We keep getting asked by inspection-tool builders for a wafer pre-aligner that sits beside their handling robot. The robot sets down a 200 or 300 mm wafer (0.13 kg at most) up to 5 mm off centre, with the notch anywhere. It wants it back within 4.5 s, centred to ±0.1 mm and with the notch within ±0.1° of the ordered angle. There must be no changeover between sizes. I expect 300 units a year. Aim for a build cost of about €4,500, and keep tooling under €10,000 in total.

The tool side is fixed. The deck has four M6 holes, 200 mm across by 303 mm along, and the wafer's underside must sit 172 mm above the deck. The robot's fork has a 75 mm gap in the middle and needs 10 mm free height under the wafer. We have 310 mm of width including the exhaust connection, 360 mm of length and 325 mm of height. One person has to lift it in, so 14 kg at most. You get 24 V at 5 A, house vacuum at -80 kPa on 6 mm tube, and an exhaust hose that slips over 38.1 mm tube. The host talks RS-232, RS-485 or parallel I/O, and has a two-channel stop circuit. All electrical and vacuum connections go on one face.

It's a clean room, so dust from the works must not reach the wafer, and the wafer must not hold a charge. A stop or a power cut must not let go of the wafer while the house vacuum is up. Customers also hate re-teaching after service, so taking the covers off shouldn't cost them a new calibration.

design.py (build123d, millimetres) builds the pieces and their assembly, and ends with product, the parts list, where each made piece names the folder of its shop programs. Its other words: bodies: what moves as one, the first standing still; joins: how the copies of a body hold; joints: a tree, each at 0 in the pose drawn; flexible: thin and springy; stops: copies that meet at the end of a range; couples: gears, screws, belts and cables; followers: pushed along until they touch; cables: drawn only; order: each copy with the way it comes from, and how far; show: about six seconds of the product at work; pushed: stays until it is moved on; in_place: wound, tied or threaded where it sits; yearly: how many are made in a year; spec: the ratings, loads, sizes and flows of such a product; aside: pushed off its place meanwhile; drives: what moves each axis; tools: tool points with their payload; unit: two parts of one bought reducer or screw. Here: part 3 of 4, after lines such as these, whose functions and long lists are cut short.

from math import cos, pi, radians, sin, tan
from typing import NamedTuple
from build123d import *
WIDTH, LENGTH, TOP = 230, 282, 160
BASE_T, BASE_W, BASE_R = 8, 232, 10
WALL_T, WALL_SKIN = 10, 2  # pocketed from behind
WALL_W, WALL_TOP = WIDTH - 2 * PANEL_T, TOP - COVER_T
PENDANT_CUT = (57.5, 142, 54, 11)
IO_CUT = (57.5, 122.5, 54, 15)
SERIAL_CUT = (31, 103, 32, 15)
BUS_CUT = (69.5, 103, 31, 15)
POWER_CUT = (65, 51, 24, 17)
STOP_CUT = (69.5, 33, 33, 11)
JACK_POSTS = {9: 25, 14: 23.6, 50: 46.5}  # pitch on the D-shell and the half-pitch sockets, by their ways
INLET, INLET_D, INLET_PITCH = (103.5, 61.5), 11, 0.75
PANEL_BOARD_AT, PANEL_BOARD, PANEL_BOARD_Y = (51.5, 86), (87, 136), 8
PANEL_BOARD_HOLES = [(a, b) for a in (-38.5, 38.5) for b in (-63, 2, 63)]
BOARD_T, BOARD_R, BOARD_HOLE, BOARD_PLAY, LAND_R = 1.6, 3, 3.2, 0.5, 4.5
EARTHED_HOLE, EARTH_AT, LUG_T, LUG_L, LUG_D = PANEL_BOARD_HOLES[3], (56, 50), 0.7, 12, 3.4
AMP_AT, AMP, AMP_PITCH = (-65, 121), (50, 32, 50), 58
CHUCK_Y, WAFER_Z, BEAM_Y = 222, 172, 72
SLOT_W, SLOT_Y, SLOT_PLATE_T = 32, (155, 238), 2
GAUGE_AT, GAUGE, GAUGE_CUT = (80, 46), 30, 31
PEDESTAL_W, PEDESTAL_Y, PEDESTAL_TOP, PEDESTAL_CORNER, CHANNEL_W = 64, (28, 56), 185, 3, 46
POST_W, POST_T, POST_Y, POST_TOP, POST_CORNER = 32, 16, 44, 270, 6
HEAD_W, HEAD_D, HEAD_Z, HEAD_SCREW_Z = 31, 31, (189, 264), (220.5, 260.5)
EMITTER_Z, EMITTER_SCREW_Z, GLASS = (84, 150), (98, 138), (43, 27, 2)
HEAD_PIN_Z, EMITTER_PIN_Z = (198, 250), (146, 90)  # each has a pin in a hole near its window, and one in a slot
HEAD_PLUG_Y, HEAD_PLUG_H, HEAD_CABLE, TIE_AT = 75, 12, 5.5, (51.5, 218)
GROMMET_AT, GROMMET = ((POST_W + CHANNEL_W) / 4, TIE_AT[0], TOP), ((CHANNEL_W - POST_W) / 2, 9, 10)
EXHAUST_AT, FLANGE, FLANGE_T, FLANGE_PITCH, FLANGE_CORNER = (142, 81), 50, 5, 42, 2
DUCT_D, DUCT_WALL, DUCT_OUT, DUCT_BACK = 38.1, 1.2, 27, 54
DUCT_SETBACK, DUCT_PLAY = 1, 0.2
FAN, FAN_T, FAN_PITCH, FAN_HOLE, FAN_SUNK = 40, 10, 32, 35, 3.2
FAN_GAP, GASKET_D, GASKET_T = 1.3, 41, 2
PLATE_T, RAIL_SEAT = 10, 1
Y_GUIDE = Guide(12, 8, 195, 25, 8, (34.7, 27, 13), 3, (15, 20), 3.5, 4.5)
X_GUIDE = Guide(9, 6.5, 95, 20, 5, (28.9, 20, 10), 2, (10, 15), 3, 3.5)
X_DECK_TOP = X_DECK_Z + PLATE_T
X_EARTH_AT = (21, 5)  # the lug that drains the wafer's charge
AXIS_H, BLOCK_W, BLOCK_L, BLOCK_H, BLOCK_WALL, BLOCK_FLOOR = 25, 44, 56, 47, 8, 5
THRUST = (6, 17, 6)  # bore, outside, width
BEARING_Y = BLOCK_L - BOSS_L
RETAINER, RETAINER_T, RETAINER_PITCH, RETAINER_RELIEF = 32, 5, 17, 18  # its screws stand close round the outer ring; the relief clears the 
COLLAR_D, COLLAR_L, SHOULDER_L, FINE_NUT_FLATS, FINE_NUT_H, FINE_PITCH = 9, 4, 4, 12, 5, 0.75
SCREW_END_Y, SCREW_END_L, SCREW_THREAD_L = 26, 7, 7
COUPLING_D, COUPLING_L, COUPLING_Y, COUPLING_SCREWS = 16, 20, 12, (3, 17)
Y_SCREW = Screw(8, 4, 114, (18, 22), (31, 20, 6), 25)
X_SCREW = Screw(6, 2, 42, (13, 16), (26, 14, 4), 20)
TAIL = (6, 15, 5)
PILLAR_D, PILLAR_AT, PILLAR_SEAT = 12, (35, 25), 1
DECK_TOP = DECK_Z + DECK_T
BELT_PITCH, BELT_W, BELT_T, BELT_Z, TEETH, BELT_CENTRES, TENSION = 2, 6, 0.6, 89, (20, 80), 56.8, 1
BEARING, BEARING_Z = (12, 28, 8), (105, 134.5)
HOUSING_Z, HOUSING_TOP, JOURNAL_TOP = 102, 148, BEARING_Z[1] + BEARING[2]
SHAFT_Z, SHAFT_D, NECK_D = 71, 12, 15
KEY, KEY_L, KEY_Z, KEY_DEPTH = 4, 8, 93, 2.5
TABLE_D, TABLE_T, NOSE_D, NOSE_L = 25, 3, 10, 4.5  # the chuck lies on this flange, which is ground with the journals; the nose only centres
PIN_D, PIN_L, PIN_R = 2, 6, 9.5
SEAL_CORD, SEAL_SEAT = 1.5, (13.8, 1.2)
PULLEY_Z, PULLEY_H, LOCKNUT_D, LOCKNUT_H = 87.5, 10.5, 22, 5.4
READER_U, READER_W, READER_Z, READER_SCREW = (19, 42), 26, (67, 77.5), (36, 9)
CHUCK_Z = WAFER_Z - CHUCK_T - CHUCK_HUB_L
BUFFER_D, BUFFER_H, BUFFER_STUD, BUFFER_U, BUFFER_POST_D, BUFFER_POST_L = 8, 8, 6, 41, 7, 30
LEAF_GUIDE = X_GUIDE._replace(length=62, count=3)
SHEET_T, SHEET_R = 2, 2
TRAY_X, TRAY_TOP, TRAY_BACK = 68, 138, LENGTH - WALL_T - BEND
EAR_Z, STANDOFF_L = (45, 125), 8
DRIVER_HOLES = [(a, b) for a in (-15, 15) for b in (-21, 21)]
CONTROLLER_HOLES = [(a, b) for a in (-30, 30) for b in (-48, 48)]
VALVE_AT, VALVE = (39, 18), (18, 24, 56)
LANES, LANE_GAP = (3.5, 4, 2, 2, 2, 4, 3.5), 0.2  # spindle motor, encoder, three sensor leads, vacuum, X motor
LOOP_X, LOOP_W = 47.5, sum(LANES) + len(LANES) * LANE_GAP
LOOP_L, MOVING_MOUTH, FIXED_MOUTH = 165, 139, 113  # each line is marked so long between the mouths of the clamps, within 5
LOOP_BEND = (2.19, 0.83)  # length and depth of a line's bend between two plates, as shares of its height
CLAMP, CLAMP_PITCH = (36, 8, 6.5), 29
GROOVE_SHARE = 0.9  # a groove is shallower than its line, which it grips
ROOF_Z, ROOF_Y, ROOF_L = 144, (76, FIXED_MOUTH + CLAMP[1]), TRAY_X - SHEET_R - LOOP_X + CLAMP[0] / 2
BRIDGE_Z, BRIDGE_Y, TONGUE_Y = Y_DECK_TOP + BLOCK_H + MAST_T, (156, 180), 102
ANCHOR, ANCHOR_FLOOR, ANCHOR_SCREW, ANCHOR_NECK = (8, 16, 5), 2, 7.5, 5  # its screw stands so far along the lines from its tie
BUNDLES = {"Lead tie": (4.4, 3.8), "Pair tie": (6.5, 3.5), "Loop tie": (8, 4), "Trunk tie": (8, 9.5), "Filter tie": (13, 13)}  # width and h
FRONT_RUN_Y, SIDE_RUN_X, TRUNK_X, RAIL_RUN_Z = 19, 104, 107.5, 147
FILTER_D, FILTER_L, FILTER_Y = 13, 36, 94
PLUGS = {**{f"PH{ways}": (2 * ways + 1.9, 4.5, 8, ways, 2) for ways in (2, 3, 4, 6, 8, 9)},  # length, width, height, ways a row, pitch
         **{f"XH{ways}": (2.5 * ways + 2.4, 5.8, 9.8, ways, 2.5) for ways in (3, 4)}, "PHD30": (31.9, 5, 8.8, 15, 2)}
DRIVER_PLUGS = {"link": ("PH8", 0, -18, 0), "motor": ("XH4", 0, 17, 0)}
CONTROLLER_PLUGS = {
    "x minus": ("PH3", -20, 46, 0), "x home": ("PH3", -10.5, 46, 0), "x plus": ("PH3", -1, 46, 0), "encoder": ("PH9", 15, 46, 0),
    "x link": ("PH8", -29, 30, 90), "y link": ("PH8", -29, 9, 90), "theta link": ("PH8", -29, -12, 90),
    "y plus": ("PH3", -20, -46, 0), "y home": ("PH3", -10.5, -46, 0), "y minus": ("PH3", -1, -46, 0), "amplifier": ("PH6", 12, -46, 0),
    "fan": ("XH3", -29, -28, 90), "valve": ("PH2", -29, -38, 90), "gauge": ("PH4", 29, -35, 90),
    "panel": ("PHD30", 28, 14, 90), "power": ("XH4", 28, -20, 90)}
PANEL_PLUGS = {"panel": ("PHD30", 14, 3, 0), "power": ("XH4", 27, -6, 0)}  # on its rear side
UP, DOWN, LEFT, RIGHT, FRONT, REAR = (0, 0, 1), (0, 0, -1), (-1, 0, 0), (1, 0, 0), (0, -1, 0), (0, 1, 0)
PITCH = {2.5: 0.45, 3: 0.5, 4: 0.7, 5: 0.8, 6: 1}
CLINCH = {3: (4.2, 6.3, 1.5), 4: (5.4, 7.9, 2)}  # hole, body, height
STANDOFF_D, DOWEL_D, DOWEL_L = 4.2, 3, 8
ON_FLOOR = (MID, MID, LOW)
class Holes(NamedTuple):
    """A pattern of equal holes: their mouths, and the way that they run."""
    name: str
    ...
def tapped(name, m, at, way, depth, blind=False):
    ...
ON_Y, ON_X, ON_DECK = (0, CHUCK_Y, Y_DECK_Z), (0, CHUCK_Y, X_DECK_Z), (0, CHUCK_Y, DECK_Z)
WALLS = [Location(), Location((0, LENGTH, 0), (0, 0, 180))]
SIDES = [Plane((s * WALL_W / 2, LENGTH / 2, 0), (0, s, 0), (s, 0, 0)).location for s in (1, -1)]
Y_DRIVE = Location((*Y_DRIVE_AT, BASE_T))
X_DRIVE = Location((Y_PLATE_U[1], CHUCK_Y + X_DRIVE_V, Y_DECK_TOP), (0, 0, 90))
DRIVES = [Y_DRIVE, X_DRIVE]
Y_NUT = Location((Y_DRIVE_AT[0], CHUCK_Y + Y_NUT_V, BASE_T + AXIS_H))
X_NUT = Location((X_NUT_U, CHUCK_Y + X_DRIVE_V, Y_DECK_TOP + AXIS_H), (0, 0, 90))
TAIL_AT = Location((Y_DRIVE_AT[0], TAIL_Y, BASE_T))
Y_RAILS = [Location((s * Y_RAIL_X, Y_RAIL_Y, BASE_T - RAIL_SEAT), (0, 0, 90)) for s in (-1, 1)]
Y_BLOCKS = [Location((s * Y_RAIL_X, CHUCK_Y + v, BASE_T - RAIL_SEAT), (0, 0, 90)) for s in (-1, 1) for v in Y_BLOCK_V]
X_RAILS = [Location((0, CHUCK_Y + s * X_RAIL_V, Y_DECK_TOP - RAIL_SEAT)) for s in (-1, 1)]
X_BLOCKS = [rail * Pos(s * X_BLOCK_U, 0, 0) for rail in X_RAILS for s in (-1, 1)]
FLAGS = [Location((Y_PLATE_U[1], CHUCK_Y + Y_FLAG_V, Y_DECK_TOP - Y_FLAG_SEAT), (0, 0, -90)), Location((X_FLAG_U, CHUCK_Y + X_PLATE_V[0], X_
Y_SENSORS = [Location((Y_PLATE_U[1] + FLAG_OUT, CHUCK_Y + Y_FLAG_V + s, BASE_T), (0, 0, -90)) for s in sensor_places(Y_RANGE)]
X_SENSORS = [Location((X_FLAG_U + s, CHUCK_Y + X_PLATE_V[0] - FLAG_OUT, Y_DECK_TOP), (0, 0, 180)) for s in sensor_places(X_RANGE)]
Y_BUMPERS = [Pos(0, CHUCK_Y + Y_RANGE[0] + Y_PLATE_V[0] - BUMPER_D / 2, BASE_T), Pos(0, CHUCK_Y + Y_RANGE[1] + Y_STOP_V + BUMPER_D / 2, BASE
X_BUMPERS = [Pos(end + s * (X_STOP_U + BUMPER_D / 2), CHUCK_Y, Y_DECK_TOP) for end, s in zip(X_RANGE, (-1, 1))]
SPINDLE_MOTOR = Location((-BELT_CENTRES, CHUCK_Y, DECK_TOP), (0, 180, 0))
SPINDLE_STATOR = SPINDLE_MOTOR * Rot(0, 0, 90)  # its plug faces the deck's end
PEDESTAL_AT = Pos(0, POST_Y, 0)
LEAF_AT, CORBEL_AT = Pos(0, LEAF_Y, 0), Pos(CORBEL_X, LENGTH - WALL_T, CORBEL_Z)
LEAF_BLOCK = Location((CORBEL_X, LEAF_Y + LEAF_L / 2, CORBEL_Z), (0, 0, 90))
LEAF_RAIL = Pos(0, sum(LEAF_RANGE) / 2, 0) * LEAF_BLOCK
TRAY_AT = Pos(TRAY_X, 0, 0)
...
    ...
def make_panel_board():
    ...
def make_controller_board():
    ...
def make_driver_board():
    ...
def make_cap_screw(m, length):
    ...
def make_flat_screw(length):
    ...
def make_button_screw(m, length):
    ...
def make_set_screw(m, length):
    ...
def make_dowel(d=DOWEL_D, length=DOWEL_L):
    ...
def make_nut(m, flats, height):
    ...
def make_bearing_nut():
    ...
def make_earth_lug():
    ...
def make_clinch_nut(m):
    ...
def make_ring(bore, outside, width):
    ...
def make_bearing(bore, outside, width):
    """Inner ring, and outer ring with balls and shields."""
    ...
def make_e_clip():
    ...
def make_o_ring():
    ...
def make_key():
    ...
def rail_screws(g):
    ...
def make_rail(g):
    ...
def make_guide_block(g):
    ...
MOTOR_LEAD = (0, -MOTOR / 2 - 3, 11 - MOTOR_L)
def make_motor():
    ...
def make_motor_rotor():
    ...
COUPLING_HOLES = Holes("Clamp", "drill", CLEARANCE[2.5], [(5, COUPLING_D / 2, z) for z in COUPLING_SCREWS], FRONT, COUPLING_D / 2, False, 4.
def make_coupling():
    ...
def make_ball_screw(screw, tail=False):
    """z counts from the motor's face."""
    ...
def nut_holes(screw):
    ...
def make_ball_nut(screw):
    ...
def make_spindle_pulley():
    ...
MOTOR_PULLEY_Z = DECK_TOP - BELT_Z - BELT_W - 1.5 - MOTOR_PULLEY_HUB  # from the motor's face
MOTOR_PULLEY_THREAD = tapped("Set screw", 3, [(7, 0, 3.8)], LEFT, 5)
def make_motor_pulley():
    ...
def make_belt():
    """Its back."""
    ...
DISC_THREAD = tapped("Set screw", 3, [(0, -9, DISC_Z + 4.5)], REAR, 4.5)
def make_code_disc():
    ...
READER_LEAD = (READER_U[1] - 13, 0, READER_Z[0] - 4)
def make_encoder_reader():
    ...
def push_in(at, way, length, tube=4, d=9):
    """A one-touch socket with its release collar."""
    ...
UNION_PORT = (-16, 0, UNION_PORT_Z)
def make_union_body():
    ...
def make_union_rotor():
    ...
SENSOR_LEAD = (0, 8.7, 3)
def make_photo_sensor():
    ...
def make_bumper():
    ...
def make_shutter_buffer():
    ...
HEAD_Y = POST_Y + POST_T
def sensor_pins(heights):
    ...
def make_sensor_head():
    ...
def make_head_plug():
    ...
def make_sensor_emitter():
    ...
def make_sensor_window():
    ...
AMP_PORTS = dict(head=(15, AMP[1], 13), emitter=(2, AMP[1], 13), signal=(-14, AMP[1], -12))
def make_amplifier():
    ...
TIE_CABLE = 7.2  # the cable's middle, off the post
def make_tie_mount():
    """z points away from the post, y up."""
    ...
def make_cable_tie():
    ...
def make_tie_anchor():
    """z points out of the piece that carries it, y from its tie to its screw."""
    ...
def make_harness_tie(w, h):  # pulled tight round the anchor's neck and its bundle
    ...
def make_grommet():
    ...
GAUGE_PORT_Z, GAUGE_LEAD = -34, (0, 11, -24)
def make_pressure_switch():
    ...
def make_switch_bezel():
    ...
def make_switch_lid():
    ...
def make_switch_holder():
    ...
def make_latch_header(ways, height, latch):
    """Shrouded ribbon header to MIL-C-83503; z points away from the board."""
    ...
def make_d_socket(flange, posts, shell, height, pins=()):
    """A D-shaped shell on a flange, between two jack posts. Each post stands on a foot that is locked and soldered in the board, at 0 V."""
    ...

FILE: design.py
def make_power_inlet():
    with BuildPart() as p:
        block(22, 15, (0, 7))
        block(19.6, 12.6, (1.5, 7), Mode.SUBTRACT)
        block(3, (5, 6.3), (1.5, 7))  # key
        with Locations((0, 0, 1.5)):
            with GridLocations(7.6, 5.1, 2, 2):
                Box(2.3, 0.7, 5, align=ON_FLOOR)
    return p.part


def make_plug(kind):
    """A keyed header with its crimp housing."""
    length, width, height, ways, pitch = PLUGS[kind]
    with BuildPart() as p:
        block(length, width, (0, height - 2))
        block(length - 1.6, width - 1, (0, height))
        block(length / 3, (-width / 2, 0), (0, height))
    return p.part


INLET_IN, REDUCER_L, VENT_L = 21, 16, 10


def make_inlet_fitting():
    """z points out of the wall."""
    with BuildPart() as p:
        hexagon(14, 0, 3, turn=30)
        rod(INLET_D, -INLET_IN, 0)
        push_in((0, 0, 0), UP, 11, 6, 10.5)
        rod(6, -INLET_IN, 10 - INLET_IN, Mode.SUBTRACT)
        rod(4, -INLET_IN, 11, Mode.SUBTRACT)
    return p.part


def make_tube_reducer():
    with BuildPart() as p:
        rod(6, -10, 2)
        push_in((0, 0, 2), UP, REDUCER_L - 2)
        rod(2.5, -10, REDUCER_L, Mode.SUBTRACT)
    return p.part


def make_filter():
    with BuildPart() as p:
        rod(FILTER_D, 10 - FILTER_L / 2, FILTER_L / 2 - 10)
        for end in (UP, DOWN):
            push_in((0, 0, 0), end, FILTER_L / 2)
        rod(9, 11 - FILTER_L / 2, FILTER_L / 2 - 11, Mode.SUBTRACT)
    return p.part


def make_vent_filter():
    with BuildPart() as p:
        rod(5, -3.5, 0)
        hexagon(8, 0, 3, turn=30)
        rod(8, 3, VENT_L)  # porous element
        rod(2.5, -3.5, VENT_L - 2, Mode.SUBTRACT)
    return p.part


VALVE_OUT = (GAUGE_AT[0] - TRAY_X - SHEET_T, GAUGE_AT[1] - VALVE_AT[0], VALVE[2])
VALVE_IN = (VALVE[0] / 2 - 1.2, VALVE[1] / 2, INLET[1] - VALVE_AT[1])
VALVE_VENT = (VALVE[0], 0, VALVE[2] - 6)
VALVE_PORTS = [tapped("Outlet", 5, [VALVE_OUT], DOWN, 5), tapped("Inlet", 5, [VALVE_IN], FRONT, 5), tapped("Vent", 5, [VALVE_VENT], LEFT, 5)]
VALVE_LEAD = (VALVE[0] / 2, VALVE[1] / 2 + 4, 9)


def make_valve():
    with BuildPart() as p:
        block((0, VALVE[0]), VALVE[1], (28, VALVE[2]))
        block((1, VALVE[0] - 1), VALVE[1] - 2, (0, 28))  # solenoid
        block((4, VALVE[0] - 4), (0, VALVE_LEAD[1]), (5, 13))  # keyed plug
        drill(VALVE_HOLES, *VALVE_PORTS, Holes("Way", "drill", 2.5, [VALVE_OUT], DOWN, VALVE_OUT[2] - VALVE_IN[2]), Holes("Way", "drill", 2.5, [VALVE_IN], FRONT, 8),
              Holes("Way", "drill", 2.5, [VALVE_VENT], LEFT, 8))
    return p.part


FITTING_L, TEE_L, TEE_BRANCH, TEE_TURN, ELBOW_MOUTH = 12, 24, (14, 0, 10), 55, (12.5, 0, 8)


def make_fitting(length=FITTING_L, branch=False):
    with BuildPart() as p:
        rod(5, -3.5, 0)
        hexagon(9, 0, 3.5)
        push_in((0, 0, 0), UP, length)
        if branch:
            push_in((0, 0, TEE_BRANCH[2]), RIGHT, TEE_BRANCH[0])
        rod(2.5, -3.5, length, Mode.SUBTRACT)
    return p.part


def make_elbow():
    reach, _, height = ELBOW_MOUTH
    with BuildPart() as p:
        rod(5, -3.5, 0)
        hexagon(9, 0, 3)
        rod(9.4, 3, height + 4.7)
        push_in((0, 0, height), RIGHT, reach)
        rod(2.5, -3.5, height + 1.5, Mode.SUBTRACT)
    return p.part


FAN_LEAD = (-FAN / 2, -8, FAN_T / 2)


def make_fan_frame():
    with BuildPart() as p:
        with BuildSketch():
            patch(FAN, FAN, 5)
            Circle(FAN / 2 - 1.2, mode=Mode.SUBTRACT)
        extrude(amount=FAN_T)
        rod(20, 0, 1.5)
        block(FAN - 1, 2, (0, 1.5))
        block(2, FAN - 1, (0, 1.5))
        rod(8, 0, 7)
        rod(3.04, 1, 7, Mode.SUBTRACT)
        drill(FAN_HOLES)
    return p.part


def make_fan_rotor():
    with BuildPart() as p:
        rod(20, 2, FAN_T - 0.5)
        with Locations((0, 0, 5.8)):
            with PolarLocations(13.3, 7):
                Box(8.6, 8, 0.8, rotation=(50, 0, 0))
        rod(9, 2, 7.2, Mode.SUBTRACT)
        rod(3, 1.1, 8)
    return p.part


# ---------------------------------------------------------------- assembly
def heads(frames, *patterns):
    """Where the screws of these holes bear."""
    return [f * m for f in frames for holes in patterns for m in mouths(holes, holes.head_depth)]


def nuts(frame, *patterns):
    """Where the nuts behind these holes bear."""
    return [frame * facing(Vector(p) + Vector(holes.way) * holes.depth, holes.way) for holes in patterns for p in holes.at]


def on_axis(drive, y):
    """A frame on a screw drive's axis, z pointing away from the motor."""
    return drive * Location((0, y, AXIS_H), (-90, 0, 0))


def facing(at, way):
    return Plane(at, z_dir=way).location


def on_panel(cut):
    return Location((cut[0], PANEL_BOARD_Y, cut[1]), (90, 0, 0))


def plugs_on(board, table, rear=False):
    return {name: (kind, board * (Pos(a, b, 0) * Rot(0, 180, 0) if rear else Pos(a, b, BOARD_T)) * Rot(0, 0, turn)) for name, (kind, a, b, turn) in table.items()}


SOCKETS = {"Controller board-1": plugs_on(CONTROLLER_PLACE, CONTROLLER_PLUGS), "Panel board-1": plugs_on(PANEL_BOARD_PLACE, PANEL_PLUGS, True),
           **{f"Driver board-{k + 1}": plugs_on(place, DRIVER_PLUGS) for k, place in enumerate(DRIVER_PLACES)}}


def plugs_of(kind):
    return [(board, place) for board, table in SOCKETS.items() for this, place in table.values() if this == kind]


ORIGIN, SPINDLE = Location(), Pos(0, CHUCK_Y, 0)
COVER_AT, SHUTTER_AT, FORK_AT = Pos(0, 0, WALL_TOP), SPINDLE * Pos(0, 0, HOUSING_TOP), SPINDLE * Pos(0, 0, X_DECK_TOP)
SLOT_PLATE_AT = COVER_AT * Pos(0, 0, -SLOT_PLATE_T)
CLINCH_NUTS = nuts(TRAY_AT, TRAY_HOLES["valve"]) + nuts(SLOT_PLATE_AT, SLOT_PLATE_HOLES) + nuts(ORIGIN, FRONT_HOLES["plate"]) + nuts(SIDES[0], EXHAUST_HOLES)
GAUGE_PLACE, AMP_PLACE = Pos(*GAUGE_AT, TOP), Pos(AMP_AT[0], WALL_T, AMP_AT[1])
INLET_PLACE = Location((INLET[0], 0, INLET[1]), (90, 0, 0))
REDUCER_PLACE, FILTER_PLACE = facing((INLET[0], INLET_IN, INLET[1]), REAR), HOLDS["filter"].place * facing((0, 0, ANCHOR[2] + FILTER_D / 2), REAR)
CHUCK_AT, BUFFER_POST_AT = SPINDLE * Pos(0, 0, CHUCK_Z), SPINDLE * Pos(BUFFER_U, 0, DECK_TOP)
TIE_PLACE = Plane((POST_W / 2, *TIE_AT), REAR, RIGHT).location
COUPLINGS = [on_axis(d, COUPLING_Y) * Rot(0, 0, 180) for d in DRIVES]
NUTS = [n * Rot(-90, 0, 0) for n in (Y_NUT, X_NUT)]
MOTOR_PULLEY_AT = SPINDLE_MOTOR * Pos(0, 0, MOTOR_PULLEY_Z)
ELBOW_PLACE, FITTING_PLACE = VALVE_PLACE * Plane(VALVE_IN, RIGHT, REAR).location, GAUGE_PLACE * facing((0, 0, GAUGE_PORT_Z), DOWN)
TEE_PLACE = VALVE_PLACE * Location(VALVE_OUT, (0, 0, TEE_TURN))
LUGS = [Plane((PANEL_BOARD_PLACE * Pos(*EARTHED_HOLE)).position, LEFT, REAR).location, Plane((*EARTH_AT, BASE_T), FRONT, UP).location,
        Pos(ON_X) * Plane((*X_EARTH_AT, PLATE_T), FRONT, UP).location]
DOWELS = ([Pos(p) * Pos(0, 0, -DOWEL_L / 2) for p in BASE_HOLES["seats"].at + BASE_HOLES["dowels"].at] + [PEDESTAL_AT * m for m in mouths(PEDESTAL_HOLES["post_dowels"], DOWEL_L / 2)]
          + [Pos(ON_Y) * m for m in mouths(Y_CARRIAGE_HOLES["dowels"], DOWEL_L / 2)] + [Pos(ON_X) * m for m in mouths(X_CARRIAGE_HOLES["dowels"], DOWEL_L / 2)]
          + [WALLS[1] * m for m in mouths(REAR_HOLES["dowels"], DOWEL_L / 2)] + [Pos(0, HEAD_Y, 0) * m for m in mouths(sensor_pins(HEAD_PIN_Z + EMITTER_PIN_Z), DOWEL_L / 2)])
TIED = {tie: [name for name, hold in HOLDS.items() if hold.tie == tie] for tie in BUNDLES}

if __name__ == "__main__":
    m3 = {n: make_cap_screw(3, n) for n in (6, 8, 10, 12, 16, 18, 25)}
    m4 = {n: make_cap_screw(4, n) for n in (8, 12, 16, 20)}
    flat = {n: make_flat_screw(n) for n in (8, 10)}
    clinch, nut, lug = {m: make_clinch_nut(m) for m in CLINCH}, make_nut(3, 5.5, 2.4), make_earth_lug()
    motor, rotor, coupling, clamp_screw = make_motor(), make_motor_rotor(), make_coupling(), make_cap_screw(2.5, 8)
    drive_block, retainer, collar, fine_nut = make_drive_block(), make_bearing_retainer(), make_screw_collar(), make_nut(THRUST[0], FINE_NUT_FLATS, FINE_NUT_H)
    thrust, tail, spindle_bearing = make_bearing(*THRUST), make_bearing(*TAIL), make_bearing(*BEARING)
    y_rail, y_block, x_rail, x_block = make_rail(Y_GUIDE), make_guide_block(Y_GUIDE), make_rail(X_GUIDE), make_guide_block(X_GUIDE)
    flag, sensor, bumper, pillar, dowel = make_flag(), make_photo_sensor(), make_bumper(), make_pillar(), make_dowel()
    reader_spacer, clamp, driver, standoff = make_reader_spacer(), make_cable_clamp(), make_driver_board(), make_ring(3, STANDOFF_D, STANDOFF_L)
    leveller, bumper_screw, plate_screw, pedestal_screw = make_set_screw(4, 10), make_button_screw(6, 25), make_button_screw(3, 6), make_cap_screw(5, 16)
    plug, roof_screw = {kind: make_plug(kind) for kind in PLUGS}, make_button_screw(3, 12)
    anchor, tie = make_tie_anchor(), {name: make_harness_tie(*size) for name, size in BUNDLES.items()}
    assembly = Compound(children=[
        ORIGIN * make_base_plate(),  # Base plate-1
        WALLS[0] * make_front_wall(),  # Front wall-1
        WALLS[1] * make_rear_wall(),  # Rear wall-1
        RAILS[0] * make_top_rail(),  # Top rail-1
        RAILS[1] * make_right_top_rail(),  # Right top rail-1
        COVER_AT * make_top_cover(),  # Top cover-1
        SIDES[0] * make_right_panel(),  # Right panel-1
        SIDES[1] * make_left_panel(),  # Left panel-1
        SLOT_PLATE_AT * make_slot_plate(),  # Slot plate-1
        LEAF_AT * make_rear_shutter(),  # Rear shutter-1
        CORBEL_AT * make_shutter_bracket(),  # Shutter bracket-1
        LEAF_RAIL * make_rail(LEAF_GUIDE),  # Shutter rail-1
        LEAF_BLOCK * make_guide_block(LEAF_GUIDE),  # Shutter block-1
        SWITCH_PLATE_AT * make_switch_plate(),  # Switch plate-1
        *[at * dowel for at in DOWELS],  # Dowel
        *[Pos(x, y, 10) * leveller for x, y, _ in LEVELLERS],  # Levelling screw
        *[at * m4[12] for at in heads([ORIGIN], BASE_HOLES["walls"])],  # Wall screw
        *[at * m3[12] for at in heads(WALLS, WALL_HOLES["rails"])],  # Top rail screw
        *[at * flat[8] for at in heads([COVER_AT], COVER_HOLES["walls"]) + heads(SIDES, PANEL_HOLES)],  # Cover screw
        *[at * flat[8] for at in heads([COVER_AT], COVER_HOLES["slot"])],  # Slot plate screw
        *[at * m3[8] for at in heads([LEAF_RAIL], rail_screws(LEAF_GUIDE))],  # Shutter rail screw
        *[at * m3[6] for at in heads([LEAF_AT], LEAF_HOLES)],  # Shutter block screw
        *[at * m4[12] for at in heads(WALLS[1:], REAR_HOLES["bracket"])],  # Shutter bracket screw
        *[at * plate_screw for at in heads([SWITCH_PLATE_AT], SWITCH_PLATE_HOLES)],  # Switch plate screw
        *[at * clinch[3] for at in CLINCH_NUTS],  # Clinch nut

        PEDESTAL_AT * make_pedestal(),  # Pedestal-1
        PEDESTAL_AT * make_sensor_post(),  # Sensor post-1
        Pos(0, HEAD_Y, 0) * make_sensor_head(),  # Sensor head-1
        Pos(0, HEAD_PLUG_Y, HEAD_Z[1]) * make_head_plug(),  # Head plug-1
        Pos(0, HEAD_Y, 0) * make_sensor_emitter(),  # Sensor emitter-1
        Pos(0, HEAD_Y, WALL_TOP) * make_sensor_window(),  # Sensor window-1
        AMP_PLACE * make_amplifier(),  # Sensor amplifier-1
        TIE_PLACE * make_tie_mount(),  # Tie mount-1
        TIE_PLACE * make_cable_tie(),  # Cable tie-1
        Pos(GROMMET_AT) * make_grommet(),  # Grommet-1
        *[at * pedestal_screw for at in heads([ORIGIN], BASE_HOLES["pedestal"])],  # Pedestal screw
        *[at * m3[25] for at in heads([PEDESTAL_AT], POST_HOLES["pedestal"])],  # Post screw
        *[at * m4[16] for at in heads([PEDESTAL_AT], POST_HOLES["head"], POST_HOLES["emitter"])],  # Head screw
        *[at * m3[8] for at in heads([AMP_PLACE], AMP_HOLES)],  # Amplifier screw

        FLANGE_PLACE * make_exhaust_flange(),  # Exhaust flange-1
        FLANGE_PLACE * Pos(0, 0, DUCT_SETBACK) * make_exhaust_stub(),  # Exhaust stub-1
        Plane((WIDTH / 2 + DUCT_OUT, EXHAUST_AT[0] + DUCT_BACK, EXHAUST_AT[1]), LEFT, FRONT).location * make_exhaust_spout(),  # Exhaust spout-1
        FAN_PLACE * make_fan_frame(),  # Fan frame-1
        FAN_PLACE * make_fan_rotor(),  # Fan rotor-1
        *[at * m3[10] for at in heads([FLANGE_PLACE], FLANGE_HOLES)],  # Flange screw
        ORIGIN * make_fan_bracket(),  # Fan bracket-1
        SIDES[0] * Pos(*EXHAUST, -GASKET_T) * make_ring(FAN_HOLE, GASKET_D, GASKET_T),  # Fan gasket-1
        *[at * m3[10] for at in heads([FAN_PLACE], FAN_SCREWS)],  # Fan screw
        *[at * m3[10] for at in heads(RAILS[1:], RIGHT_RAIL_HOLES["bracket"])],  # Fan bracket screw

        *[at * y_rail for at in Y_RAILS],  # Y rail
        *[at * y_block for at in Y_BLOCKS],  # Y block
        Pos(ON_Y) * make_y_carriage(),  # Y carriage-1
        *[at * x_rail for at in X_RAILS],  # X rail
        *[at * x_block for at in X_BLOCKS],  # X block
        Pos(ON_X) * make_x_carriage(),  # X carriage-1
        *[at * flag for at in FLAGS],  # Flag
        *[at * sensor for at in Y_SENSORS + X_SENSORS],  # Photo sensor
        *[at * bumper for at in Y_BUMPERS + X_BUMPERS],  # Bumper
        *[at * m3[8] for at in heads(Y_RAILS, rail_screws(Y_GUIDE)) + heads(X_RAILS, rail_screws(X_GUIDE))],  # Rail screw
        *[at * m3[8] for at in heads([Pos(ON_Y)], Y_CARRIAGE_HOLES["blocks"]) + heads([Pos(ON_X)], X_CARRIAGE_HOLES["blocks"])],  # Carriage screw
        *[at * m3[6] for at in heads(FLAGS, FLAG_HOLES)],  # Flag screw
        *[at * m3[8] for at in heads(Y_SENSORS + X_SENSORS, SENSOR_HOLES)],  # Sensor screw
        *[at * bumper_screw for at in heads(Y_BUMPERS + X_BUMPERS, BUMPER_HOLES)],  # Bumper screw

        *[at * drive_block for at in DRIVES],  # Drive block
        *[at * motor for at in [on_axis(d, 0) for d in DRIVES] + [SPINDLE_STATOR]],  # Motor
        *[at * rotor for at in [on_axis(d, 0) for d in DRIVES] + [SPINDLE_MOTOR]],  # Motor rotor
        *[at * coupling for at in COUPLINGS],  # Coupling
        *[on_axis(d, BEARING_Y + k * THRUST[2]) * thrust[0] for d in DRIVES for k in (0, 1)],  # Screw bearing inner
        *[on_axis(d, BEARING_Y + k * THRUST[2]) * thrust[1] for d in DRIVES for k in (0, 1)],  # Screw bearing outer
        *[on_axis(d, BEARING_Y - RETAINER_T) * retainer for d in DRIVES],  # Bearing retainer
        *[on_axis(d, BEARING_Y - COLLAR_L) * collar for d in DRIVES],  # Screw collar
        *[on_axis(d, BEARING_Y - COLLAR_L - FINE_NUT_H) * fine_nut for d in DRIVES],  # Screw locknut
        on_axis(Y_DRIVE, 0) * make_ball_screw(Y_SCREW, tail=True),  # Y ball screw-1
        on_axis(X_DRIVE, 0) * make_ball_screw(X_SCREW),  # X ball screw-1
        NUTS[0] * make_ball_nut(Y_SCREW),  # Y ball nut-1
        NUTS[1] * make_ball_nut(X_SCREW),  # X ball nut-1
        Y_NUT * make_y_nut_bracket(),  # Y nut bracket-1
        X_NUT * make_x_nut_bracket(),  # X nut bracket-1
        TAIL_AT * make_tail_block(),  # Tail block-1
        on_axis(TAIL_AT, 0) * tail[0],  # Tail bearing inner-1
        on_axis(TAIL_AT, 0) * tail[1],  # Tail bearing outer-1
        on_axis(TAIL_AT, TAIL[2] + 0.12) * make_e_clip(),  # Tail clip-1
        *[at * m3[12] for at in [d * m for d in DRIVES for m in mouths(BLOCK_HOLES["motor"]._replace(way=FRONT), -BLOCK_WALL)] + [Pos(ON_DECK) * facing(p, DOWN) for p in MOTOR_SLOTS]],  # Motor screw
        *[at * clamp_screw for at in heads(COUPLINGS, COUPLING_HOLES)],  # Coupling screw
        *[at * m3[18] for at in heads(DRIVES, BLOCK_HOLES["retainer"])],  # Retainer screw
        *[at * m4[12] for at in heads(DRIVES, BLOCK_HOLES["feet"]) + heads([TAIL_AT], TAIL_HOLES)],  # Drive screw
        *[at * m3[12] for at in heads(NUTS[:1], nut_holes(Y_SCREW))],  # Y nut screw
        *[at * m3[10] for at in heads(NUTS[1:], nut_holes(X_SCREW))],  # X nut screw
        *[at * m4[20] for at in heads([Y_NUT], Y_BRACKET_HOLES["foot"])],  # Y bracket screw
        *[at * m4[20] for at in heads([X_NUT], X_BRACKET_HOLES["foot"])],  # X bracket screw

        *[SPINDLE * Pos(x, y, X_DECK_TOP - PILLAR_SEAT) * pillar for x, y, _ in PILLARS],  # Pillar

        Pos(ON_DECK) * make_spindle_deck(),  # Spindle deck-1
        SPINDLE * make_spindle_housing(),  # Spindle housing-1
        SPINDLE * Pos(0, 0, JOURNAL_TOP) * make_ring_nut(),  # Ring nut-1
        SHUTTER_AT * make_shutter(),  # Shutter-1
        BUFFER_POST_AT * make_shutter_post(),  # Shutter post-1
        BUFFER_POST_AT * Pos(0, 0, BUFFER_POST_L) * make_shutter_buffer(),  # Shutter buffer-1
        SPINDLE * make_spindle_shaft(),  # Spindle shaft-1
        *[SPINDLE * Pos(0, 0, z) * spindle_bearing[0] for z in BEARING_Z],  # Spindle bearing inner
        *[SPINDLE * Pos(0, 0, z) * spindle_bearing[1] for z in BEARING_Z],  # Spindle bearing outer
        SPINDLE * Pos(0, 0, BEARING_Z[0] + BEARING[2]) * make_inner_spacer(),  # Inner spacer-1
        SPINDLE * Pos(0, 0, BEARING_Z[0] + BEARING[2]) * make_outer_spacer(),  # Outer spacer-1
        SPINDLE * Pos(0, 0, PULLEY_Z + PULLEY_H) * make_pulley_spacer(),  # Pulley spacer-1
        SPINDLE * Pos(0, 0, PULLEY_Z) * make_spindle_pulley(),  # Spindle pulley-1
        SPINDLE * Pos(0, KEY_DEPTH - SHAFT_D / 2, KEY_Z) * make_key(),  # Pulley key-1
        SPINDLE * Pos(0, 0, PULLEY_Z - LOCKNUT_H) * make_bearing_nut(),  # Spindle locknut-1
        MOTOR_PULLEY_AT * make_motor_pulley(),  # Motor pulley-1
        SPINDLE * Pos(0, 0, BELT_Z) * make_belt(),  # Belt-1
        SPINDLE * make_code_disc(),  # Code disc-1
        SPINDLE * make_encoder_reader(),  # Encoder reader-1
        *[SPINDLE * Pos(x, y, READER_Z[1]) * reader_spacer for x, y, _ in READER_HOLES.at],  # Reader spacer
        SPINDLE * make_union_body(),  # Union body-1
        SPINDLE * make_union_rotor(),  # Union rotor-1
        FORK_AT * make_union_fork(),  # Union fork-1
        CHUCK_AT * Pos(0, 0, SEAL_SEAT[1] / 2) * make_o_ring(),  # Chuck seal-1
        CHUCK_AT * make_chuck(),  # Chuck-1
        SPINDLE * mouths(PIN_SEAT, TABLE_T)[0] * make_dowel(PIN_D, PIN_L),  # Chuck pin-1
        heads([CHUCK_AT], DRAW_HOLE)[0] * make_chuck_screw(),  # Chuck screw-1
        MOTOR_PULLEY_AT * mouths(MOTOR_PULLEY_THREAD)[0] * make_set_screw(3, 5),  # Set screw-1
        SPINDLE * mouths(DISC_THREAD)[0] * make_set_screw(3, 4),  # Disc screw-1
        *[at * m4[12] for at in heads([Pos(ON_X)], X_CARRIAGE_HOLES["pillars"]) + heads([Pos(ON_DECK)], DECK_HOLES["pillars"])],  # Pillar screw
        *[at * m4[12] for at in heads([SPINDLE], HOUSING_HOLES["flange"])],  # Housing screw
        *[at * flat[10] for at in heads([SHUTTER_AT], *SHUTTER_HOLES)],  # Shutter screw
        *[at * m3[16] for at in heads([Pos(ON_DECK)], DECK_HOLES["post"])],  # Shutter post screw
        *[at * m3[16] for at in heads([SPINDLE], READER_HOLES)],  # Reader screw
        *[at * m3[12] for at in heads([Pos(ON_DECK)], DECK_HOLES["reader"])],  # Reader spacer screw
        *[at * m3[10] for at in heads([FORK_AT], FORK_HOLES)],  # Fork screw

        TRAY_AT * make_board_tray(),  # Board tray-1
        ORIGIN * make_cable_mast(),  # Cable mast-1
        *[at * clamp for at in CLAMPS],  # Cable clamp
        *[TRAY_AT * facing(at, RIGHT) * standoff for at in TRAY_HOLES["standoffs"].at],  # Standoff
        *[at * driver for at in DRIVER_PLACES],  # Driver board
        CONTROLLER_PLACE * make_controller_board(),  # Controller board-1
        PANEL_BOARD_PLACE * make_panel_board(),  # Panel board-1
        on_panel(PENDANT_CUT) * make_latch_header(26, 13.5, 10),  # Pendant header-1
        on_panel(IO_CUT) * make_d_socket(52.4, JACK_POSTS[50], 39.5, 7),  # IO socket-1
        on_panel(SERIAL_CUT) * make_d_socket(30.8, JACK_POSTS[9], 18.2, 9.4, ((5, 1.42), (4, -1.42))),  # Serial plug-1
        on_panel(BUS_CUT) * make_d_socket(29.6, JACK_POSTS[14], 16.7, 7),  # Bus socket-1
        on_panel(POWER_CUT) * make_power_inlet(),  # Power inlet-1
        on_panel(STOP_CUT) * make_latch_header(10, 8.5, 3.5),  # Stop header-1
        *[at * plug["PH2"] for _, at in plugs_of("PH2")],  # Plug PH2
        *[at * plug["PH3"] for _, at in plugs_of("PH3")],  # Plug PH3
        *[at * plug["PH4"] for _, at in plugs_of("PH4")],  # Plug PH4
        *[at * plug["PH6"] for _, at in plugs_of("PH6")],  # Plug PH6
        *[at * plug["PH8"] for _, at in plugs_of("PH8")],  # Plug PH8
        *[at * plug["PH9"] for _, at in plugs_of("PH9")],  # Plug PH9
        *[at * plug["XH3"] for _, at in plugs_of("XH3")],  # Plug XH3
        *[at * plug["XH4"] for _, at in plugs_of("XH4")],  # Plug XH4
        *[at * plug["PHD30"] for _, at in plugs_of("PHD30")],  # Plug PHD30
        *[at * m3[6] for at in [b * Pos(x, y, BOARD_T) for b in DRIVER_PLACES for x, y in DRIVER_HOLES] + [CONTROLLER_PLACE * Pos(x, y, BOARD_T) for x, y in CONTROLLER_HOLES]
          + [PANEL_BOARD_PLACE * facing((x, y, -LUG_T * ((x, y) == EARTHED_HOLE)), DOWN) for x, y in PANEL_BOARD_HOLES]],  # Board screw
        *[at * lug for at in LUGS],  # Earth lug
        *[at * Pos(0, 0, LUG_T) * m3[6] for at in LUGS[1:]],  # Earth screw
        *[at * m4[8] for at in heads([TRAY_AT], TRAY_HOLES["foot"])],  # Tray screw
        *[at * m4[8] for at in heads(WALLS[1:], REAR_HOLES["tray"])],  # Tray ear screw
        *[at * clinch[4] for at in nuts(TRAY_AT, TRAY_HOLES["ear"])],  # Tray nut
        *[at * m3[8] for at in heads([ORIGIN], MAST_HOLES["foot"])],  # Mast screw
        heads([ORIGIN], MAST_HOLES["block"])[0] * flat[8],  # Bridge screw-1
        *[at * m3[10] for at in heads(CLAMPS[:1], CLAMP_HOLES)],  # Clamp screw
        *[at * roof_screw for at in heads([TRAY_AT], TRAY_HOLES["clamp"])],  # Roof screw
        *[at * nut for at in heads(CLAMPS[1:], CLAMP_HOLES)],  # Roof nut
        *[hold.place * anchor for hold in HOLDS.values()],  # Tie anchor
        *[at * m3[8] for at in heads([hold.place for hold in HOLDS.values()], ANCHOR_HOLE)],  # Anchor screw
        *[HOLDS[name].place * tie["Lead tie"] for name in TIED["Lead tie"]],  # Lead tie
        *[HOLDS[name].place * tie["Pair tie"] for name in TIED["Pair tie"]],  # Pair tie
        *[HOLDS[name].place * tie["Loop tie"] for name in TIED["Loop tie"]],  # Loop tie
        *[HOLDS[name].place * tie["Trunk tie"] for name in TIED["Trunk tie"]],  # Trunk tie
        HOLDS["filter"].place * tie["Filter tie"],  # Filter tie-1

        INLET_PLACE * make_inlet_fitting(),  # Vacuum inlet-1
        INLET_PLACE * Pos(0, 0, -WALL_T - 4) * Rot(0, 0, 30) * make_nut(INLET_D, 14, 4),  # Inlet nut-1
        REDUCER_PLACE * make_tube_reducer(),  # Tube reducer-1
        FILTER_PLACE * make_filter(),  # Vacuum filter-1
        VALVE_PLACE * make_valve(),  # Vacuum valve-1
        VALVE_PLACE * facing(VALVE_VENT, RIGHT) * make_vent_filter(),  # Vent filter-1
        TEE_PLACE * make_fitting(TEE_L, branch=True),  # Vacuum tee-1
        ELBOW_PLACE * make_elbow(),  # Tube elbow-1
        FITTING_PLACE * make_fitting(),  # Tube fitting-1
        *[at * m3[25] for at in heads([VALVE_PLACE], VALVE_HOLES)],  # Valve screw
        GAUGE_PLACE * make_pressure_switch(),  # Pressure switch-1
        GAUGE_PLACE * make_switch_bezel(),  # Switch bezel-1
        GAUGE_PLACE * make_switch_lid(),  # Switch lid-1
        GAUGE_PLACE * make_switch_holder(),  # Switch holder-1
    ])


# ---------------------------------------------------------------- cables
class Wide(NamedTuple):
    """A corner that is taken on a radius of its own."""
    at: tuple
    r: float


def point(body, at, heading):
    return [body, [round(c, 2) for c in at], [round(c, 3) for c in Vector(heading).normalized()]]


def way(body, d, *corners):
    """A cable's points on one body: straight runs, joined by bends of a little over three diameters."""
    corners, radii = zip(*[(Vector(c.at), c.r) if isinstance(c, Wide) else (Vector(c), 3.2 * d) for c in corners])
    runs = [(b - a).normalized() for a, b in zip(corners, corners[1:])]
    points = [(corners[0], runs[0])]
    for corner, r, before, after in zip(corners[1:], radii[1:], runs, runs[1:]):
        back = r * tan(radians(before.get_angle(after)) / 2)
        points += [(corner - before * back, before), (corner + after * back, after)]
    points.append((corners[-1], runs[-1]))
    return [point(body, *p) for p in [p for p, q in zip(points, points[1:]) if (p[0] - q[0]).length > 1] + points[-1:]]


def spot(frame, at=(0, 0, 0)):
    return (frame * Pos(at)).position


def socket(board, name, out):
    """A plug's mouth, and a point so far out from it."""
    kind, place = SOCKETS[board][name]
    return [spot(place, (0, 0, PLUGS[kind][2] + z)) for z in (0, out)]


def into(board, name, out):
    return socket(board, name, out)[::-1]


def tied(name, off=(0, 0, 0)):
    """A line's place in a tie, so far off the middle of the bundle."""
    hold = HOLDS[name]
    return spot(hold.place, (0, 0, ANCHOR[2] + BUNDLES[hold.tie][1] / 2)) + off


def passes(name, off, heading, before, after):
    """The corners at both ends of a line's straight run through a tie."""
    return [tied(name, off) + Vector(heading) * s for s in (-before, after)]


def cable(d, finish, through):
    return {"d": d, "finish": finish, "through": through}


def run(d, finish, *corners):
    return cable(d, finish, way("frame", d, *corners))


def wires(ways, *corners):
    """Single wires side by side, in the order of their plug's ways: +24 V, switched 0 V and the fan's tacho."""
    return [run(1.4, f"{colour} plastic", *(Vector(c) + (0, 0, 2 * k + 1 - ways) for c in corners)) for k, colour in enumerate(("red", "black", "yellow")[:ways])]


def on_bridge(k, x=None):
    """Where a lane runs across the bridge, and its turn into the moving clamp."""
    r, z = 3.2 * LANES[0] + lane(k) - lane(0), BRIDGE_Z + GROOVE_SHARE * LANES[k] / 2
    y = MOVING_MOUTH + CLAMP[1] + r
    return Wide((LOOP_X + lane(k), y, z), r) if x is None else Vector(x, y, z)


def under_roof(k, angle):
    """A lane's turn to the right, behind the fixed clamp."""
    r = 3.2 * LANES[-1] + lane(len(LANES) - 1) - lane(k)
    return Wide((LOOP_X + lane(k), ROOF_Y[1] + r * tan(radians(angle) / 2), ROOF_Z - GROOVE_SHARE * LANES[k] / 2), r)


def looped(k, finish, before, after, start=()):
    """A line that moves with the Y carriage: through the clamp on the bridge, round the loop and through the clamp under the roof."""
    d, x = LANES[k], LOOP_X + lane(k)
    low, high = on_bridge(k).at[2], under_roof(k, 0).at[2]
    long, deep = (share * (high - low) for share in LOOP_BEND)
    y = (MOVING_MOUTH + FIXED_MOUTH + long - LOOP_L) / 2
    return cable(d, finish, [*start, *way("Y carriage", d, *before, (x, y, low)), point("frame", (x, y - deep, (low + high) / 2), UP), *way("frame", d, (x, y, high), *after)])


def x_looped(k, finish, side, before, after):
    """A line that moves with the X carriage too: from the tie on it in a free U, out to the left, to the tie on the bridge."""
    start, (end, onward) = tied("X carriage", (0, side, 0)), passes("bridge rear", (0, -side, 0), RIGHT, 0, 17)
    tip = point("X carriage", (X_LOOP_TIP - 1.5 * side, (start.Y + end.Y) / 2, (start.Z + end.Z) / 2), (0, end.Y - start.Y, end.Z - start.Z))
    return looped(k, finish, [end, onward, on_bridge(k, -12), on_bridge(k)], after, [*way("X carriage", LANES[k], *before, start), tip])


def x_sensor_lead(k, name, out, rise, low, high):
    """Up the mast, over the two lines at the bridge's front, round the loop, and along the rail to its plug."""
    n, lead, plug = 2 + k, spot(X_SENSORS[k], SENSOR_LEAD), into(MAIN, name, 7)
    web, front = passes("mast", low, UP, 3, 4), BRIDGE_Y[0] - 4.5 + 1.3 * lane(n)
    before = [lead, lead - (0, out, 0), *rise, *web, (web[0].X, front, 70), (web[0].X, front, HOP_Z), on_bridge(n, -20 - lane(n)) + (0, 0, HOP_Z - BRIDGE_Z - 1), on_bridge(n, 2), on_bridge(n)]
    return looped(n, BLACK, before, [under_roof(n, 45), (89 + 2.7 * k, 174, 141.5), *passes("rail", high, REAR, 14, 2), (plug[0].X, plug[0].Y, tied("rail", high).Z), *plug])


def y_sensor_lead(k, name, *held):
    lead, end = spot(Y_SENSORS[k], SENSOR_LEAD), into(MAIN, name, 13 - 3 * k)
    return run(2, BLACK, lead, (end[0].X, lead.Y, lead.Z), *held, *[(end[0].X, end[0].Y, lead.Z)] * (k < 2), *end)


def head_cable():
    """Out of the head in a free loop, through the tie and down beside the post."""
    loop = [((0, HEAD_PLUG_Y, HEAD_Z[1] + HEAD_PLUG_H), (0.45, -0.05, 0.9)), ((21, 73, 288), (1, -0.15, 0.05)), ((45, 69, 283), (0.8, -0.18, -0.55)), ((58, 64, 264), (0, -0.22, -1)),
            ((45, 58, 244), (-0.82, -0.22, -0.52)), ((31, 54, 234.5), (-0.72, -0.2, -0.66)), ((POST_W / 2 + TIE_CABLE, *TIE_AT), DOWN)]
    (x, y, _), side = GROMMET_AT, passes("pedestal", (2, 0, 0), UP, 16, 10)
    inside = way("frame", HEAD_CABLE, (x, y, PEDESTAL_TOP), (x, y, 34), (side[0].X, 64, 34), *side, amp["head"] + (0, 33, 0), amp["head"])
    return cable(HEAD_CABLE, "#2c2c32 rubber", [point("frame", *p) for p in loop] + inside)


def floor_run(off):
    """Along the front of the base, and round its right corner."""
    y, x, z = FRONT_RUN_Y - off, SIDE_RUN_X + off, tied("front left").Z
    return [(-52 + 4 * off, y, z), (x, y, z)]


def trunk(off, before, after):
    return [tied("trunk front", off) - (0, before, 0), tied("trunk rear", off) + (0, after, 0)]


BLACK, GREY, BLUE = "black rubber", "grey plastic", "blue plastic"
MAIN, PANEL = "Controller board-1", "Panel board-1"
Y_DRIVER, X_DRIVER, THETA_DRIVER = (f"Driver board-{k}" for k in (1, 2, 3))
X_LOOP_TIP, HOP_Z, ARCH_Z = -90, 91, 154
amp = {name: spot(AMP_PLACE, at) for name, at in AMP_PORTS.items()}
y_motor, x_motor, theta_motor = (spot(at, MOTOR_LEAD) for at in (*(on_axis(d, 0) for d in DRIVES), SPINDLE_STATOR))
reader, union, tee = spot(SPINDLE, READER_LEAD), spot(SPINDLE, UNION_PORT), [spot(TEE_PLACE, TEE_BRANCH) + Vector(out, 0, 0).rotate(Axis.Z, TEE_TURN) for out in (14.5, 0)]
filter_front, filter_rear = (spot(FILTER_PLACE, (0, 0, s * FILTER_L / 2)) for s in sorted((-1, 1), key=lambda s: spot(FILTER_PLACE, (0, 0, s)).Y))
fan, valve, gauge = spot(FAN_PLACE, FAN_LEAD), spot(VALVE_PLACE, VALVE_LEAD), spot(GAUGE_PLACE, GAUGE_LEAD)
earth = [spot(at, (LUG_L, 0, LUG_D / 2)) for at in LUGS]
reducer, elbow = spot(REDUCER_PLACE, (0, 0, REDUCER_L)), spot(ELBOW_PLACE, ELBOW_MOUTH)
x_plug, theta_plug = into(X_DRIVER, "motor", 11.3), into(THETA_DRIVER, "motor", 11.3)

# Supply rails
#   +24 V from the host's 5 A supply: power inlet, 3.15 A fuse and surge diode on the panel board, then the power cable to the controller.
#     Its 0 V is bonded to the base by the earth wire. The base is tapped after anodising, so that the wire's screw meets bare metal.
#   +24 V motor rail, 2.1 A: from +24 V through the force-guided relays K1 and K2 in series, on the panel board. The host's stop button opens
#     both coil loops at the stop header and so cuts all three drives; logic and vacuum stay on. The relays' break contacts and the pendant's
#     enable switch go to the host's safety circuit by the same header, and a controller input reads the rail itself. The contacts close without
#     current: Q1 charges the drivers' capacitors 20 ms later, at 1 A. Each link cable takes 0.7 A of the rail to its driver.
#   +24 V auxiliary, 0.5 A fuse: the two coils and the pendant. Both fuses sit in holders behind the switch plate.
#   +5 V, 1 A and +3.3 V, 0.3 A: converter and regulator on the controller. +3.3 V, 0.5 A: converter on the panel board.
# Loads, none with a brake
#   Y, X and spindle motor, 1.2 A a phase: driver boards 1, 2 and 3, by the motor cables (4 x 0.3 mm2).
#   Encoder, 5 V: the controller, by two supply cores and three pairs. The ninth core of its cable is led out at the reader to the lug on
#     the X carriage, and takes the wafer's charge to the controller's 0 V.
#   Sensor head and emitter: the amplifier, by their own cables. Amplifier, 24 V: the controller's analogue input, by its signal cable.
#   Pressure switch, 24 V: a controller input. Valve and fan, 24 V: the controller's low-side switches. Each has its own lead.
#   The fan's third wire takes its speed to a controller input.
# Between their ties on the X carriage and on the bridge, the spindle motor's cable is 82 long, the encoder's 136 and the vacuum tube 121.
cables = [
    head_cable(),
    run(4, BLACK, (0, BEAM_Y, EMITTER_Z[0] - 5), (0, BEAM_Y, 46), (tied("pedestal").X - 2.75, 67, 42), *passes("pedestal", (-2.75, 0, 0), UP, 14, 8), amp["emitter"] + (0, 20, 0), amp["emitter"]),
    run(3, GREY, amp["signal"], amp["signal"] + (0, 15, 0), (-55, 38, 75), *floor_run(1.75), tied("side rear", (1.75, 84, 0)), *into(MAIN, "amplifier", 20)),
    run(3.5, BLACK, y_motor, (y_motor.X, 48, y_motor.Z), (-58, 48, y_motor.Z), *floor_run(-1.5), tied("side front", (-1.5, 14, 0)), (108, 70, 90), *into(Y_DRIVER, "motor", 12)),
    run(5, GREY, *socket(PANEL, "panel", 16.5), (104, 35, 100), *trunk((0.9, 0, 1.9), 22, 45), *into(MAIN, "panel", 17.5)),
    run(4, GREY, *socket(PANEL, "power", 13.5), (108, 33, 80), *trunk((0.9, 0, -2.6), 14, 23), (108, 240, 85), *into(MAIN, "power", 14)),
    run(3, BLACK, gauge, (gauge.X, gauge.Y, 122), (103, gauge.Y, 122), *trunk((-2.5, 0, -0.6), 9, 15), (103, 228, 75), *into(MAIN, "gauge", 12)),
    run(2.2, "#9ab81e plastic", earth[0], (earth[1].X, earth[0].Y, earth[0].Z), (earth[1].X, 24, earth[0].Z), earth[1] - (0, 7, 0), earth[1]),
    cable(1.4, "#9ab81e plastic", way("X carriage", 1.4, earth[2], (earth[2].X, CHUCK_Y - 16, earth[2].Z), (earth[2].X, CHUCK_Y - 16, reader.Z),
                                      (earth[2].X, reader.Y - 3.5, reader.Z), reader - (0, 3.5, 0))),
    run(3, GREY, *socket(Y_DRIVER, "link", 12), (92, 104, tied("links").Z - 1.5), (86, 136, tied("links").Z - 1.5), *passes("links", (0, 0, -1.5), REAR, 7, 20), *into(MAIN, "y link", 12)),
    run(3, GREY, *socket(X_DRIVER, "link", 12), *passes("links", (0, 0, 1.5), REAR, 18, 25), *into(MAIN, "x link", 13)),
    run(3, GREY, *socket(THETA_DRIVER, "link", 10), *into(MAIN, "theta link", 10)),
    y_sensor_lead(0, "y minus", *passes("side rear", (-2.25, 0, -0.7), REAR, 18, 10)), y_sensor_lead(1, "y home"), y_sensor_lead(2, "y plus"),
    *wires(2, valve, valve + (0, 11, 0), *passes("side rear", (-0.5, 0, 0), REAR, 60, 12), *into(MAIN, "valve", 17)),
    *wires(3, fan, fan + (0, 30, 0), *into(MAIN, "fan", 18)),
    x_sensor_lead(0, "x minus", 8.5, [], (-0.9, -1, 0), (-1, 0, 1.1)),
    x_sensor_lead(1, "x home", 7, [(-49.5, 159.5, 38)], (0.9, 0, 0), (0, 0, 3)),
    x_sensor_lead(2, "x plus", 8, [(-53, 163, 40)], (-0.9, 1, 0), (1, 0, 1.1)),
    looped(6, BLACK, [x_motor, (TRAY_X + SHEET_T, x_motor.Y, x_motor.Z - 0.7), (LOOP_X + lane(6), x_motor.Y, on_bridge(6).at[2])],
           [under_roof(6, 90), (x_plug[0].X, x_plug[0].Y, ARCH_Z), *x_plug]),
    looped(0, BLACK, [*passes("bridge front", (0, 0, 0), RIGHT, 0, 17), on_bridge(0, -12), on_bridge(0)], [under_roof(0, 45), (78, theta_plug[0].Y, 149), (theta_plug[0].X, theta_plug[0].Y, ARCH_Z), *theta_plug],
           [*way("X carriage", LANES[0], theta_motor, theta_motor - (0, 0, 4.5), *passes("deck", (0, 0, 0), FRONT, 30, 0)), point("X carriage", (-85, 175, 96), (0.5, -0.8, -0.3))]),
    x_looped(1, GREY, 2, [reader, reader - (4, 0, 0), (10, CHUCK_Y + 11, 61), (-8, CHUCK_Y + 11, 58), tied("X carriage", (8, 2, 0))],
             [under_roof(1, 45), (84, 175, 141), *passes("rail", (0, 0, -2), REAR, 9, 6), (100, 222, 134), *into(MAIN, "encoder", 14)]),
    run(4, BLUE, reducer, (reducer.X, elbow.Y, reducer.Z), elbow),
    run(4, BLUE, spot(TEE_PLACE, (0, 0, TEE_L)), spot(FITTING_PLACE, (0, 0, FITTING_L))),
    run(4, BLUE, filter_front, filter_front - (0, 14.5, 0), *tee),
    x_looped(5, BLUE, -2, [union, union - (3, 0, 0), tied("X carriage", (3.5, -2, 0))], [under_roof(5, 90), (filter_rear.X, *under_roof(5, 90).at[1:]), filter_rear + (0, 5, 0), filter_rear])]


# ---------------------------------------------------------------- product
def copies(name, first, last=None):
    return [f"{name}-{k}" for k in range(first, (last or first) + 1)]


def made(name, material, finish, **more):
    return {name: {"folder": name.lower().replace(" ", "_"), "material": material, "finish": finish, **more}}


def bought(name, what, finish=None, grams=None, **more):
    return {name: {"bought": what, **({"finish": finish} if finish else {}), **({"grams": grams} if grams else {}), **more}}


def threads(*patterns):
    return [{"male": False, "d": h.d, "pitch": PITCH[h.d], "from": list(p), "to": list(Vector(p) + Vector(h.way) * h.depth)} for h in patterns for p in h.at]


def thread_along(male, d, pitch, z0, z1):
    return [{"male": male, "d": d, "pitch": pitch, "from": [0, 0, z0], "to": [0, 0, z1]}]


def put(names, coming=UP, travel=30):
    return {"put": [names] if isinstance(names, str) else names, "from": list(coming), "travel": travel}


def group(name, *steps):
    return {"group": name, "steps": list(steps)}


def first(name):
    return {"put": [name] if isinstance(name, str) else name}


def back(heading):
    return tuple(-c for c in heading)


ALU, SHEET_ALU, TURNED, SHEET = "aluminium 6061-T6", "aluminium 5052-H32", "stainless steel 303", "stainless steel 304"
STEEL, SATIN = "steel C45", "aluminium"
SOFT_SHEET = "steel DC01"  # under 70 HRB, so that it flows into clinch nuts and standoffs
STEPPER = "stepper motor NEMA 17, 42 x 40, shaft 5 x 18, two-phase, 1.2 A, 0.4 N m, 24 V"
Y_GUIDE_NAME, X_GUIDE_NAME = "miniature linear guide MGN12C, rail 195 with two blocks", "miniature linear guide MGN9C, rail 95 with two blocks"
LEAF_GUIDE_NAME = "miniature linear guide MGN9C with clean-room grease, rail 62 with one block"
Y_SCREW_NAME, X_SCREW_NAME = "ground ball screw 8 x 4 with flanged nut", "ground ball screw 6 x 2 with flanged nut"
THRUST_NAME = "angular contact ball bearing 706A 6 x 17 x 6, of a matched pair, face to face"
SPINDLE_BEARING_NAME = "sealed angular contact ball bearing 7001C 12 x 28 x 8 with conductive clean-room grease, of a matched pair, back to back"
UNION_NAME = "rotary union for vacuum, M5, 4 mm tube"
FAN_NAME = "axial fan 40 x 10 with brushless motor and tacho output, 24 V 1.5 W"
HEAD_NAME = "CCD line sensor receiver with cable outlet, 5 V 0.3 W"
GAUGE_NAME = "digital pressure switch -100 to 100 kPa, 24 V 1 W"
FINE_THREAD = thread_along(True, THRUST[0], FINE_PITCH, SCREW_END_Y + SCREW_END_L, SCREW_END_Y + SCREW_END_L + SCREW_THREAD_L)
# Set screws, the ring nut, the roof's nuts, the retainers' screws and the chuck screw go on with thread locker.
# The retainers' screws are tightened crosswise to 0.5 N m, and the chuck screw to 1.2 N m.
SCREWS = {
    "Wall screw": "ISO4762 M4x12", "Top rail screw": "ISO4762 M3x12", "Cover screw": "ISO10642 M3x8", "Slot plate screw": "ISO10642 M3x8", "Switch plate screw": "ISO7380 M3x6",
    "Levelling screw": "ISO4026 M4x10", "Pedestal screw": "ISO4762 M5x16", "Post screw": "ISO4762 M3x25", "Head screw": "ISO4762 M4x16", "Amplifier screw": "ISO4762 M3x8",
    "Flange screw": "ISO4762 M3x10", "Fan screw": "ISO4762 M3x10", "Rail screw": "ISO4762 M3x8", "Carriage screw": "ISO4762 M3x8", "Flag screw": "ISO4762 M3x6",
    "Sensor screw": "ISO4762 M3x8", "Bumper screw": "ISO7380 M6x25", "Motor screw": "ISO4762 M3x12", "Coupling screw": "ISO4762 M2.5x8", "Retainer screw": "ISO4762 M3x18",
    "Drive screw": "ISO4762 M4x12", "Y nut screw": "ISO4762 M3x12", "X nut screw": "ISO4762 M3x10", "Y bracket screw": "ISO4762 M4x20", "X bracket screw": "ISO4762 M4x20",
    "Set screw": "ISO4026 M3x5", "Disc screw": "ISO4026 M3x4", "Pillar screw": "ISO4762 M4x12", "Housing screw": "ISO4762 M4x12", "Shutter screw": "ISO10642 M3x10",
    "Shutter rail screw": "ISO4762 M3x8", "Shutter block screw": "ISO4762 M3x6", "Shutter bracket screw": "ISO4762 M4x12", "Shutter post screw": "ISO4762 M3x16",
    "Fork screw": "ISO4762 M3x10", "Earth screw": "ISO4762 M3x6", "Reader spacer screw": "ISO4762 M3x12",
    "Reader screw": "ISO4762 M3x16", "Board screw": "ISO4762 M3x6", "Tray screw": "ISO4762 M4x8", "Tray ear screw": "ISO4762 M4x8", "Mast screw": "ISO4762 M3x8", "Clamp screw": "ISO4762 M3x10",
    "Bridge screw": "ISO10642 M3x8", "Roof screw": "ISO7380 M3x12", "Anchor screw": "ISO4762 M3x8", "Fan bracket screw": "ISO4762 M3x10",
    "Valve screw": "ISO4762 M3x25", "Dowel": "ISO2338 3x8", "Chuck pin": "ISO2338 2x6", "Standoff": "STANDOFF M3x8", "Tail clip": "DIN6799 5",
    "Clinch nut": "CLINCH M3", "Tray nut": "CLINCH M4", "Roof nut": "ISO4032 M3"}
TRAY_BOARDS = [*copies("Driver board", 1, 3), MAIN]
PANEL_PARTS = ["Pendant header-1", "IO socket-1", "Serial plug-1", "Bus socket-1", "Power inlet-1", "Stop header-1"]
CLINCHED = {sheet: copies("Clinch nut", *span) for sheet, span in
            {"Board tray-1": (1, 2), "Slot plate-1": (3, 6), "Front wall-1": (7, 8), "Right panel-1": (9, 12)}.items()}
DOWELLED = {piece: [f"Dowel-{k}" for k in numbers] for piece, numbers in
            {"Front wall-1": (1, 2), "Rear wall-1": (3, 4), "Pedestal-1": (5, 6, 9, 10), "Base plate-1": (7, 8), "Y carriage-1": (11, 12, 13, 14), "X carriage-1": (15, 16),
             "Shutter bracket-1": (17, 18), "Sensor head-1": (19, 20), "Sensor emitter-1": (21, 22)}.items()}

PLUG_JOINS = [[f"Plug {kind}-{k + 1}", board, "solder"] for kind in PLUGS for k, (board, _) in enumerate(plugs_of(kind))]


def plugs_in(board):
    return [name for name, on, _ in PLUG_JOINS if on == board]


def held(name):
    """A hold's anchor, its screw and its tie."""
    number, tie = list(HOLDS).index(name) + 1, HOLDS[name].tie
    return f"Tie anchor-{number}", f"Anchor screw-{number}", f"{tie}-{TIED[tie].index(name) + 1}"


def holds_on(*pieces):
    return [copy for name, hold in HOLDS.items() if hold.on in pieces for copy in held(name)]


def anchor_steps(piece):
    return [put(copy, hold.out, 10) for name, hold in HOLDS.items() if hold.on == piece for copy in held(name)[:2]]


def screw_body(k, axis):
    return [f"{axis} ball screw-1", f"Motor rotor-{k}", f"Coupling-{k}", f"Screw collar-{k}", f"Screw locknut-{k}", *copies("Coupling screw", 2 * k - 1, 2 * k), *copies("Screw bearing inner", 2 * k - 1, 2 * k)]
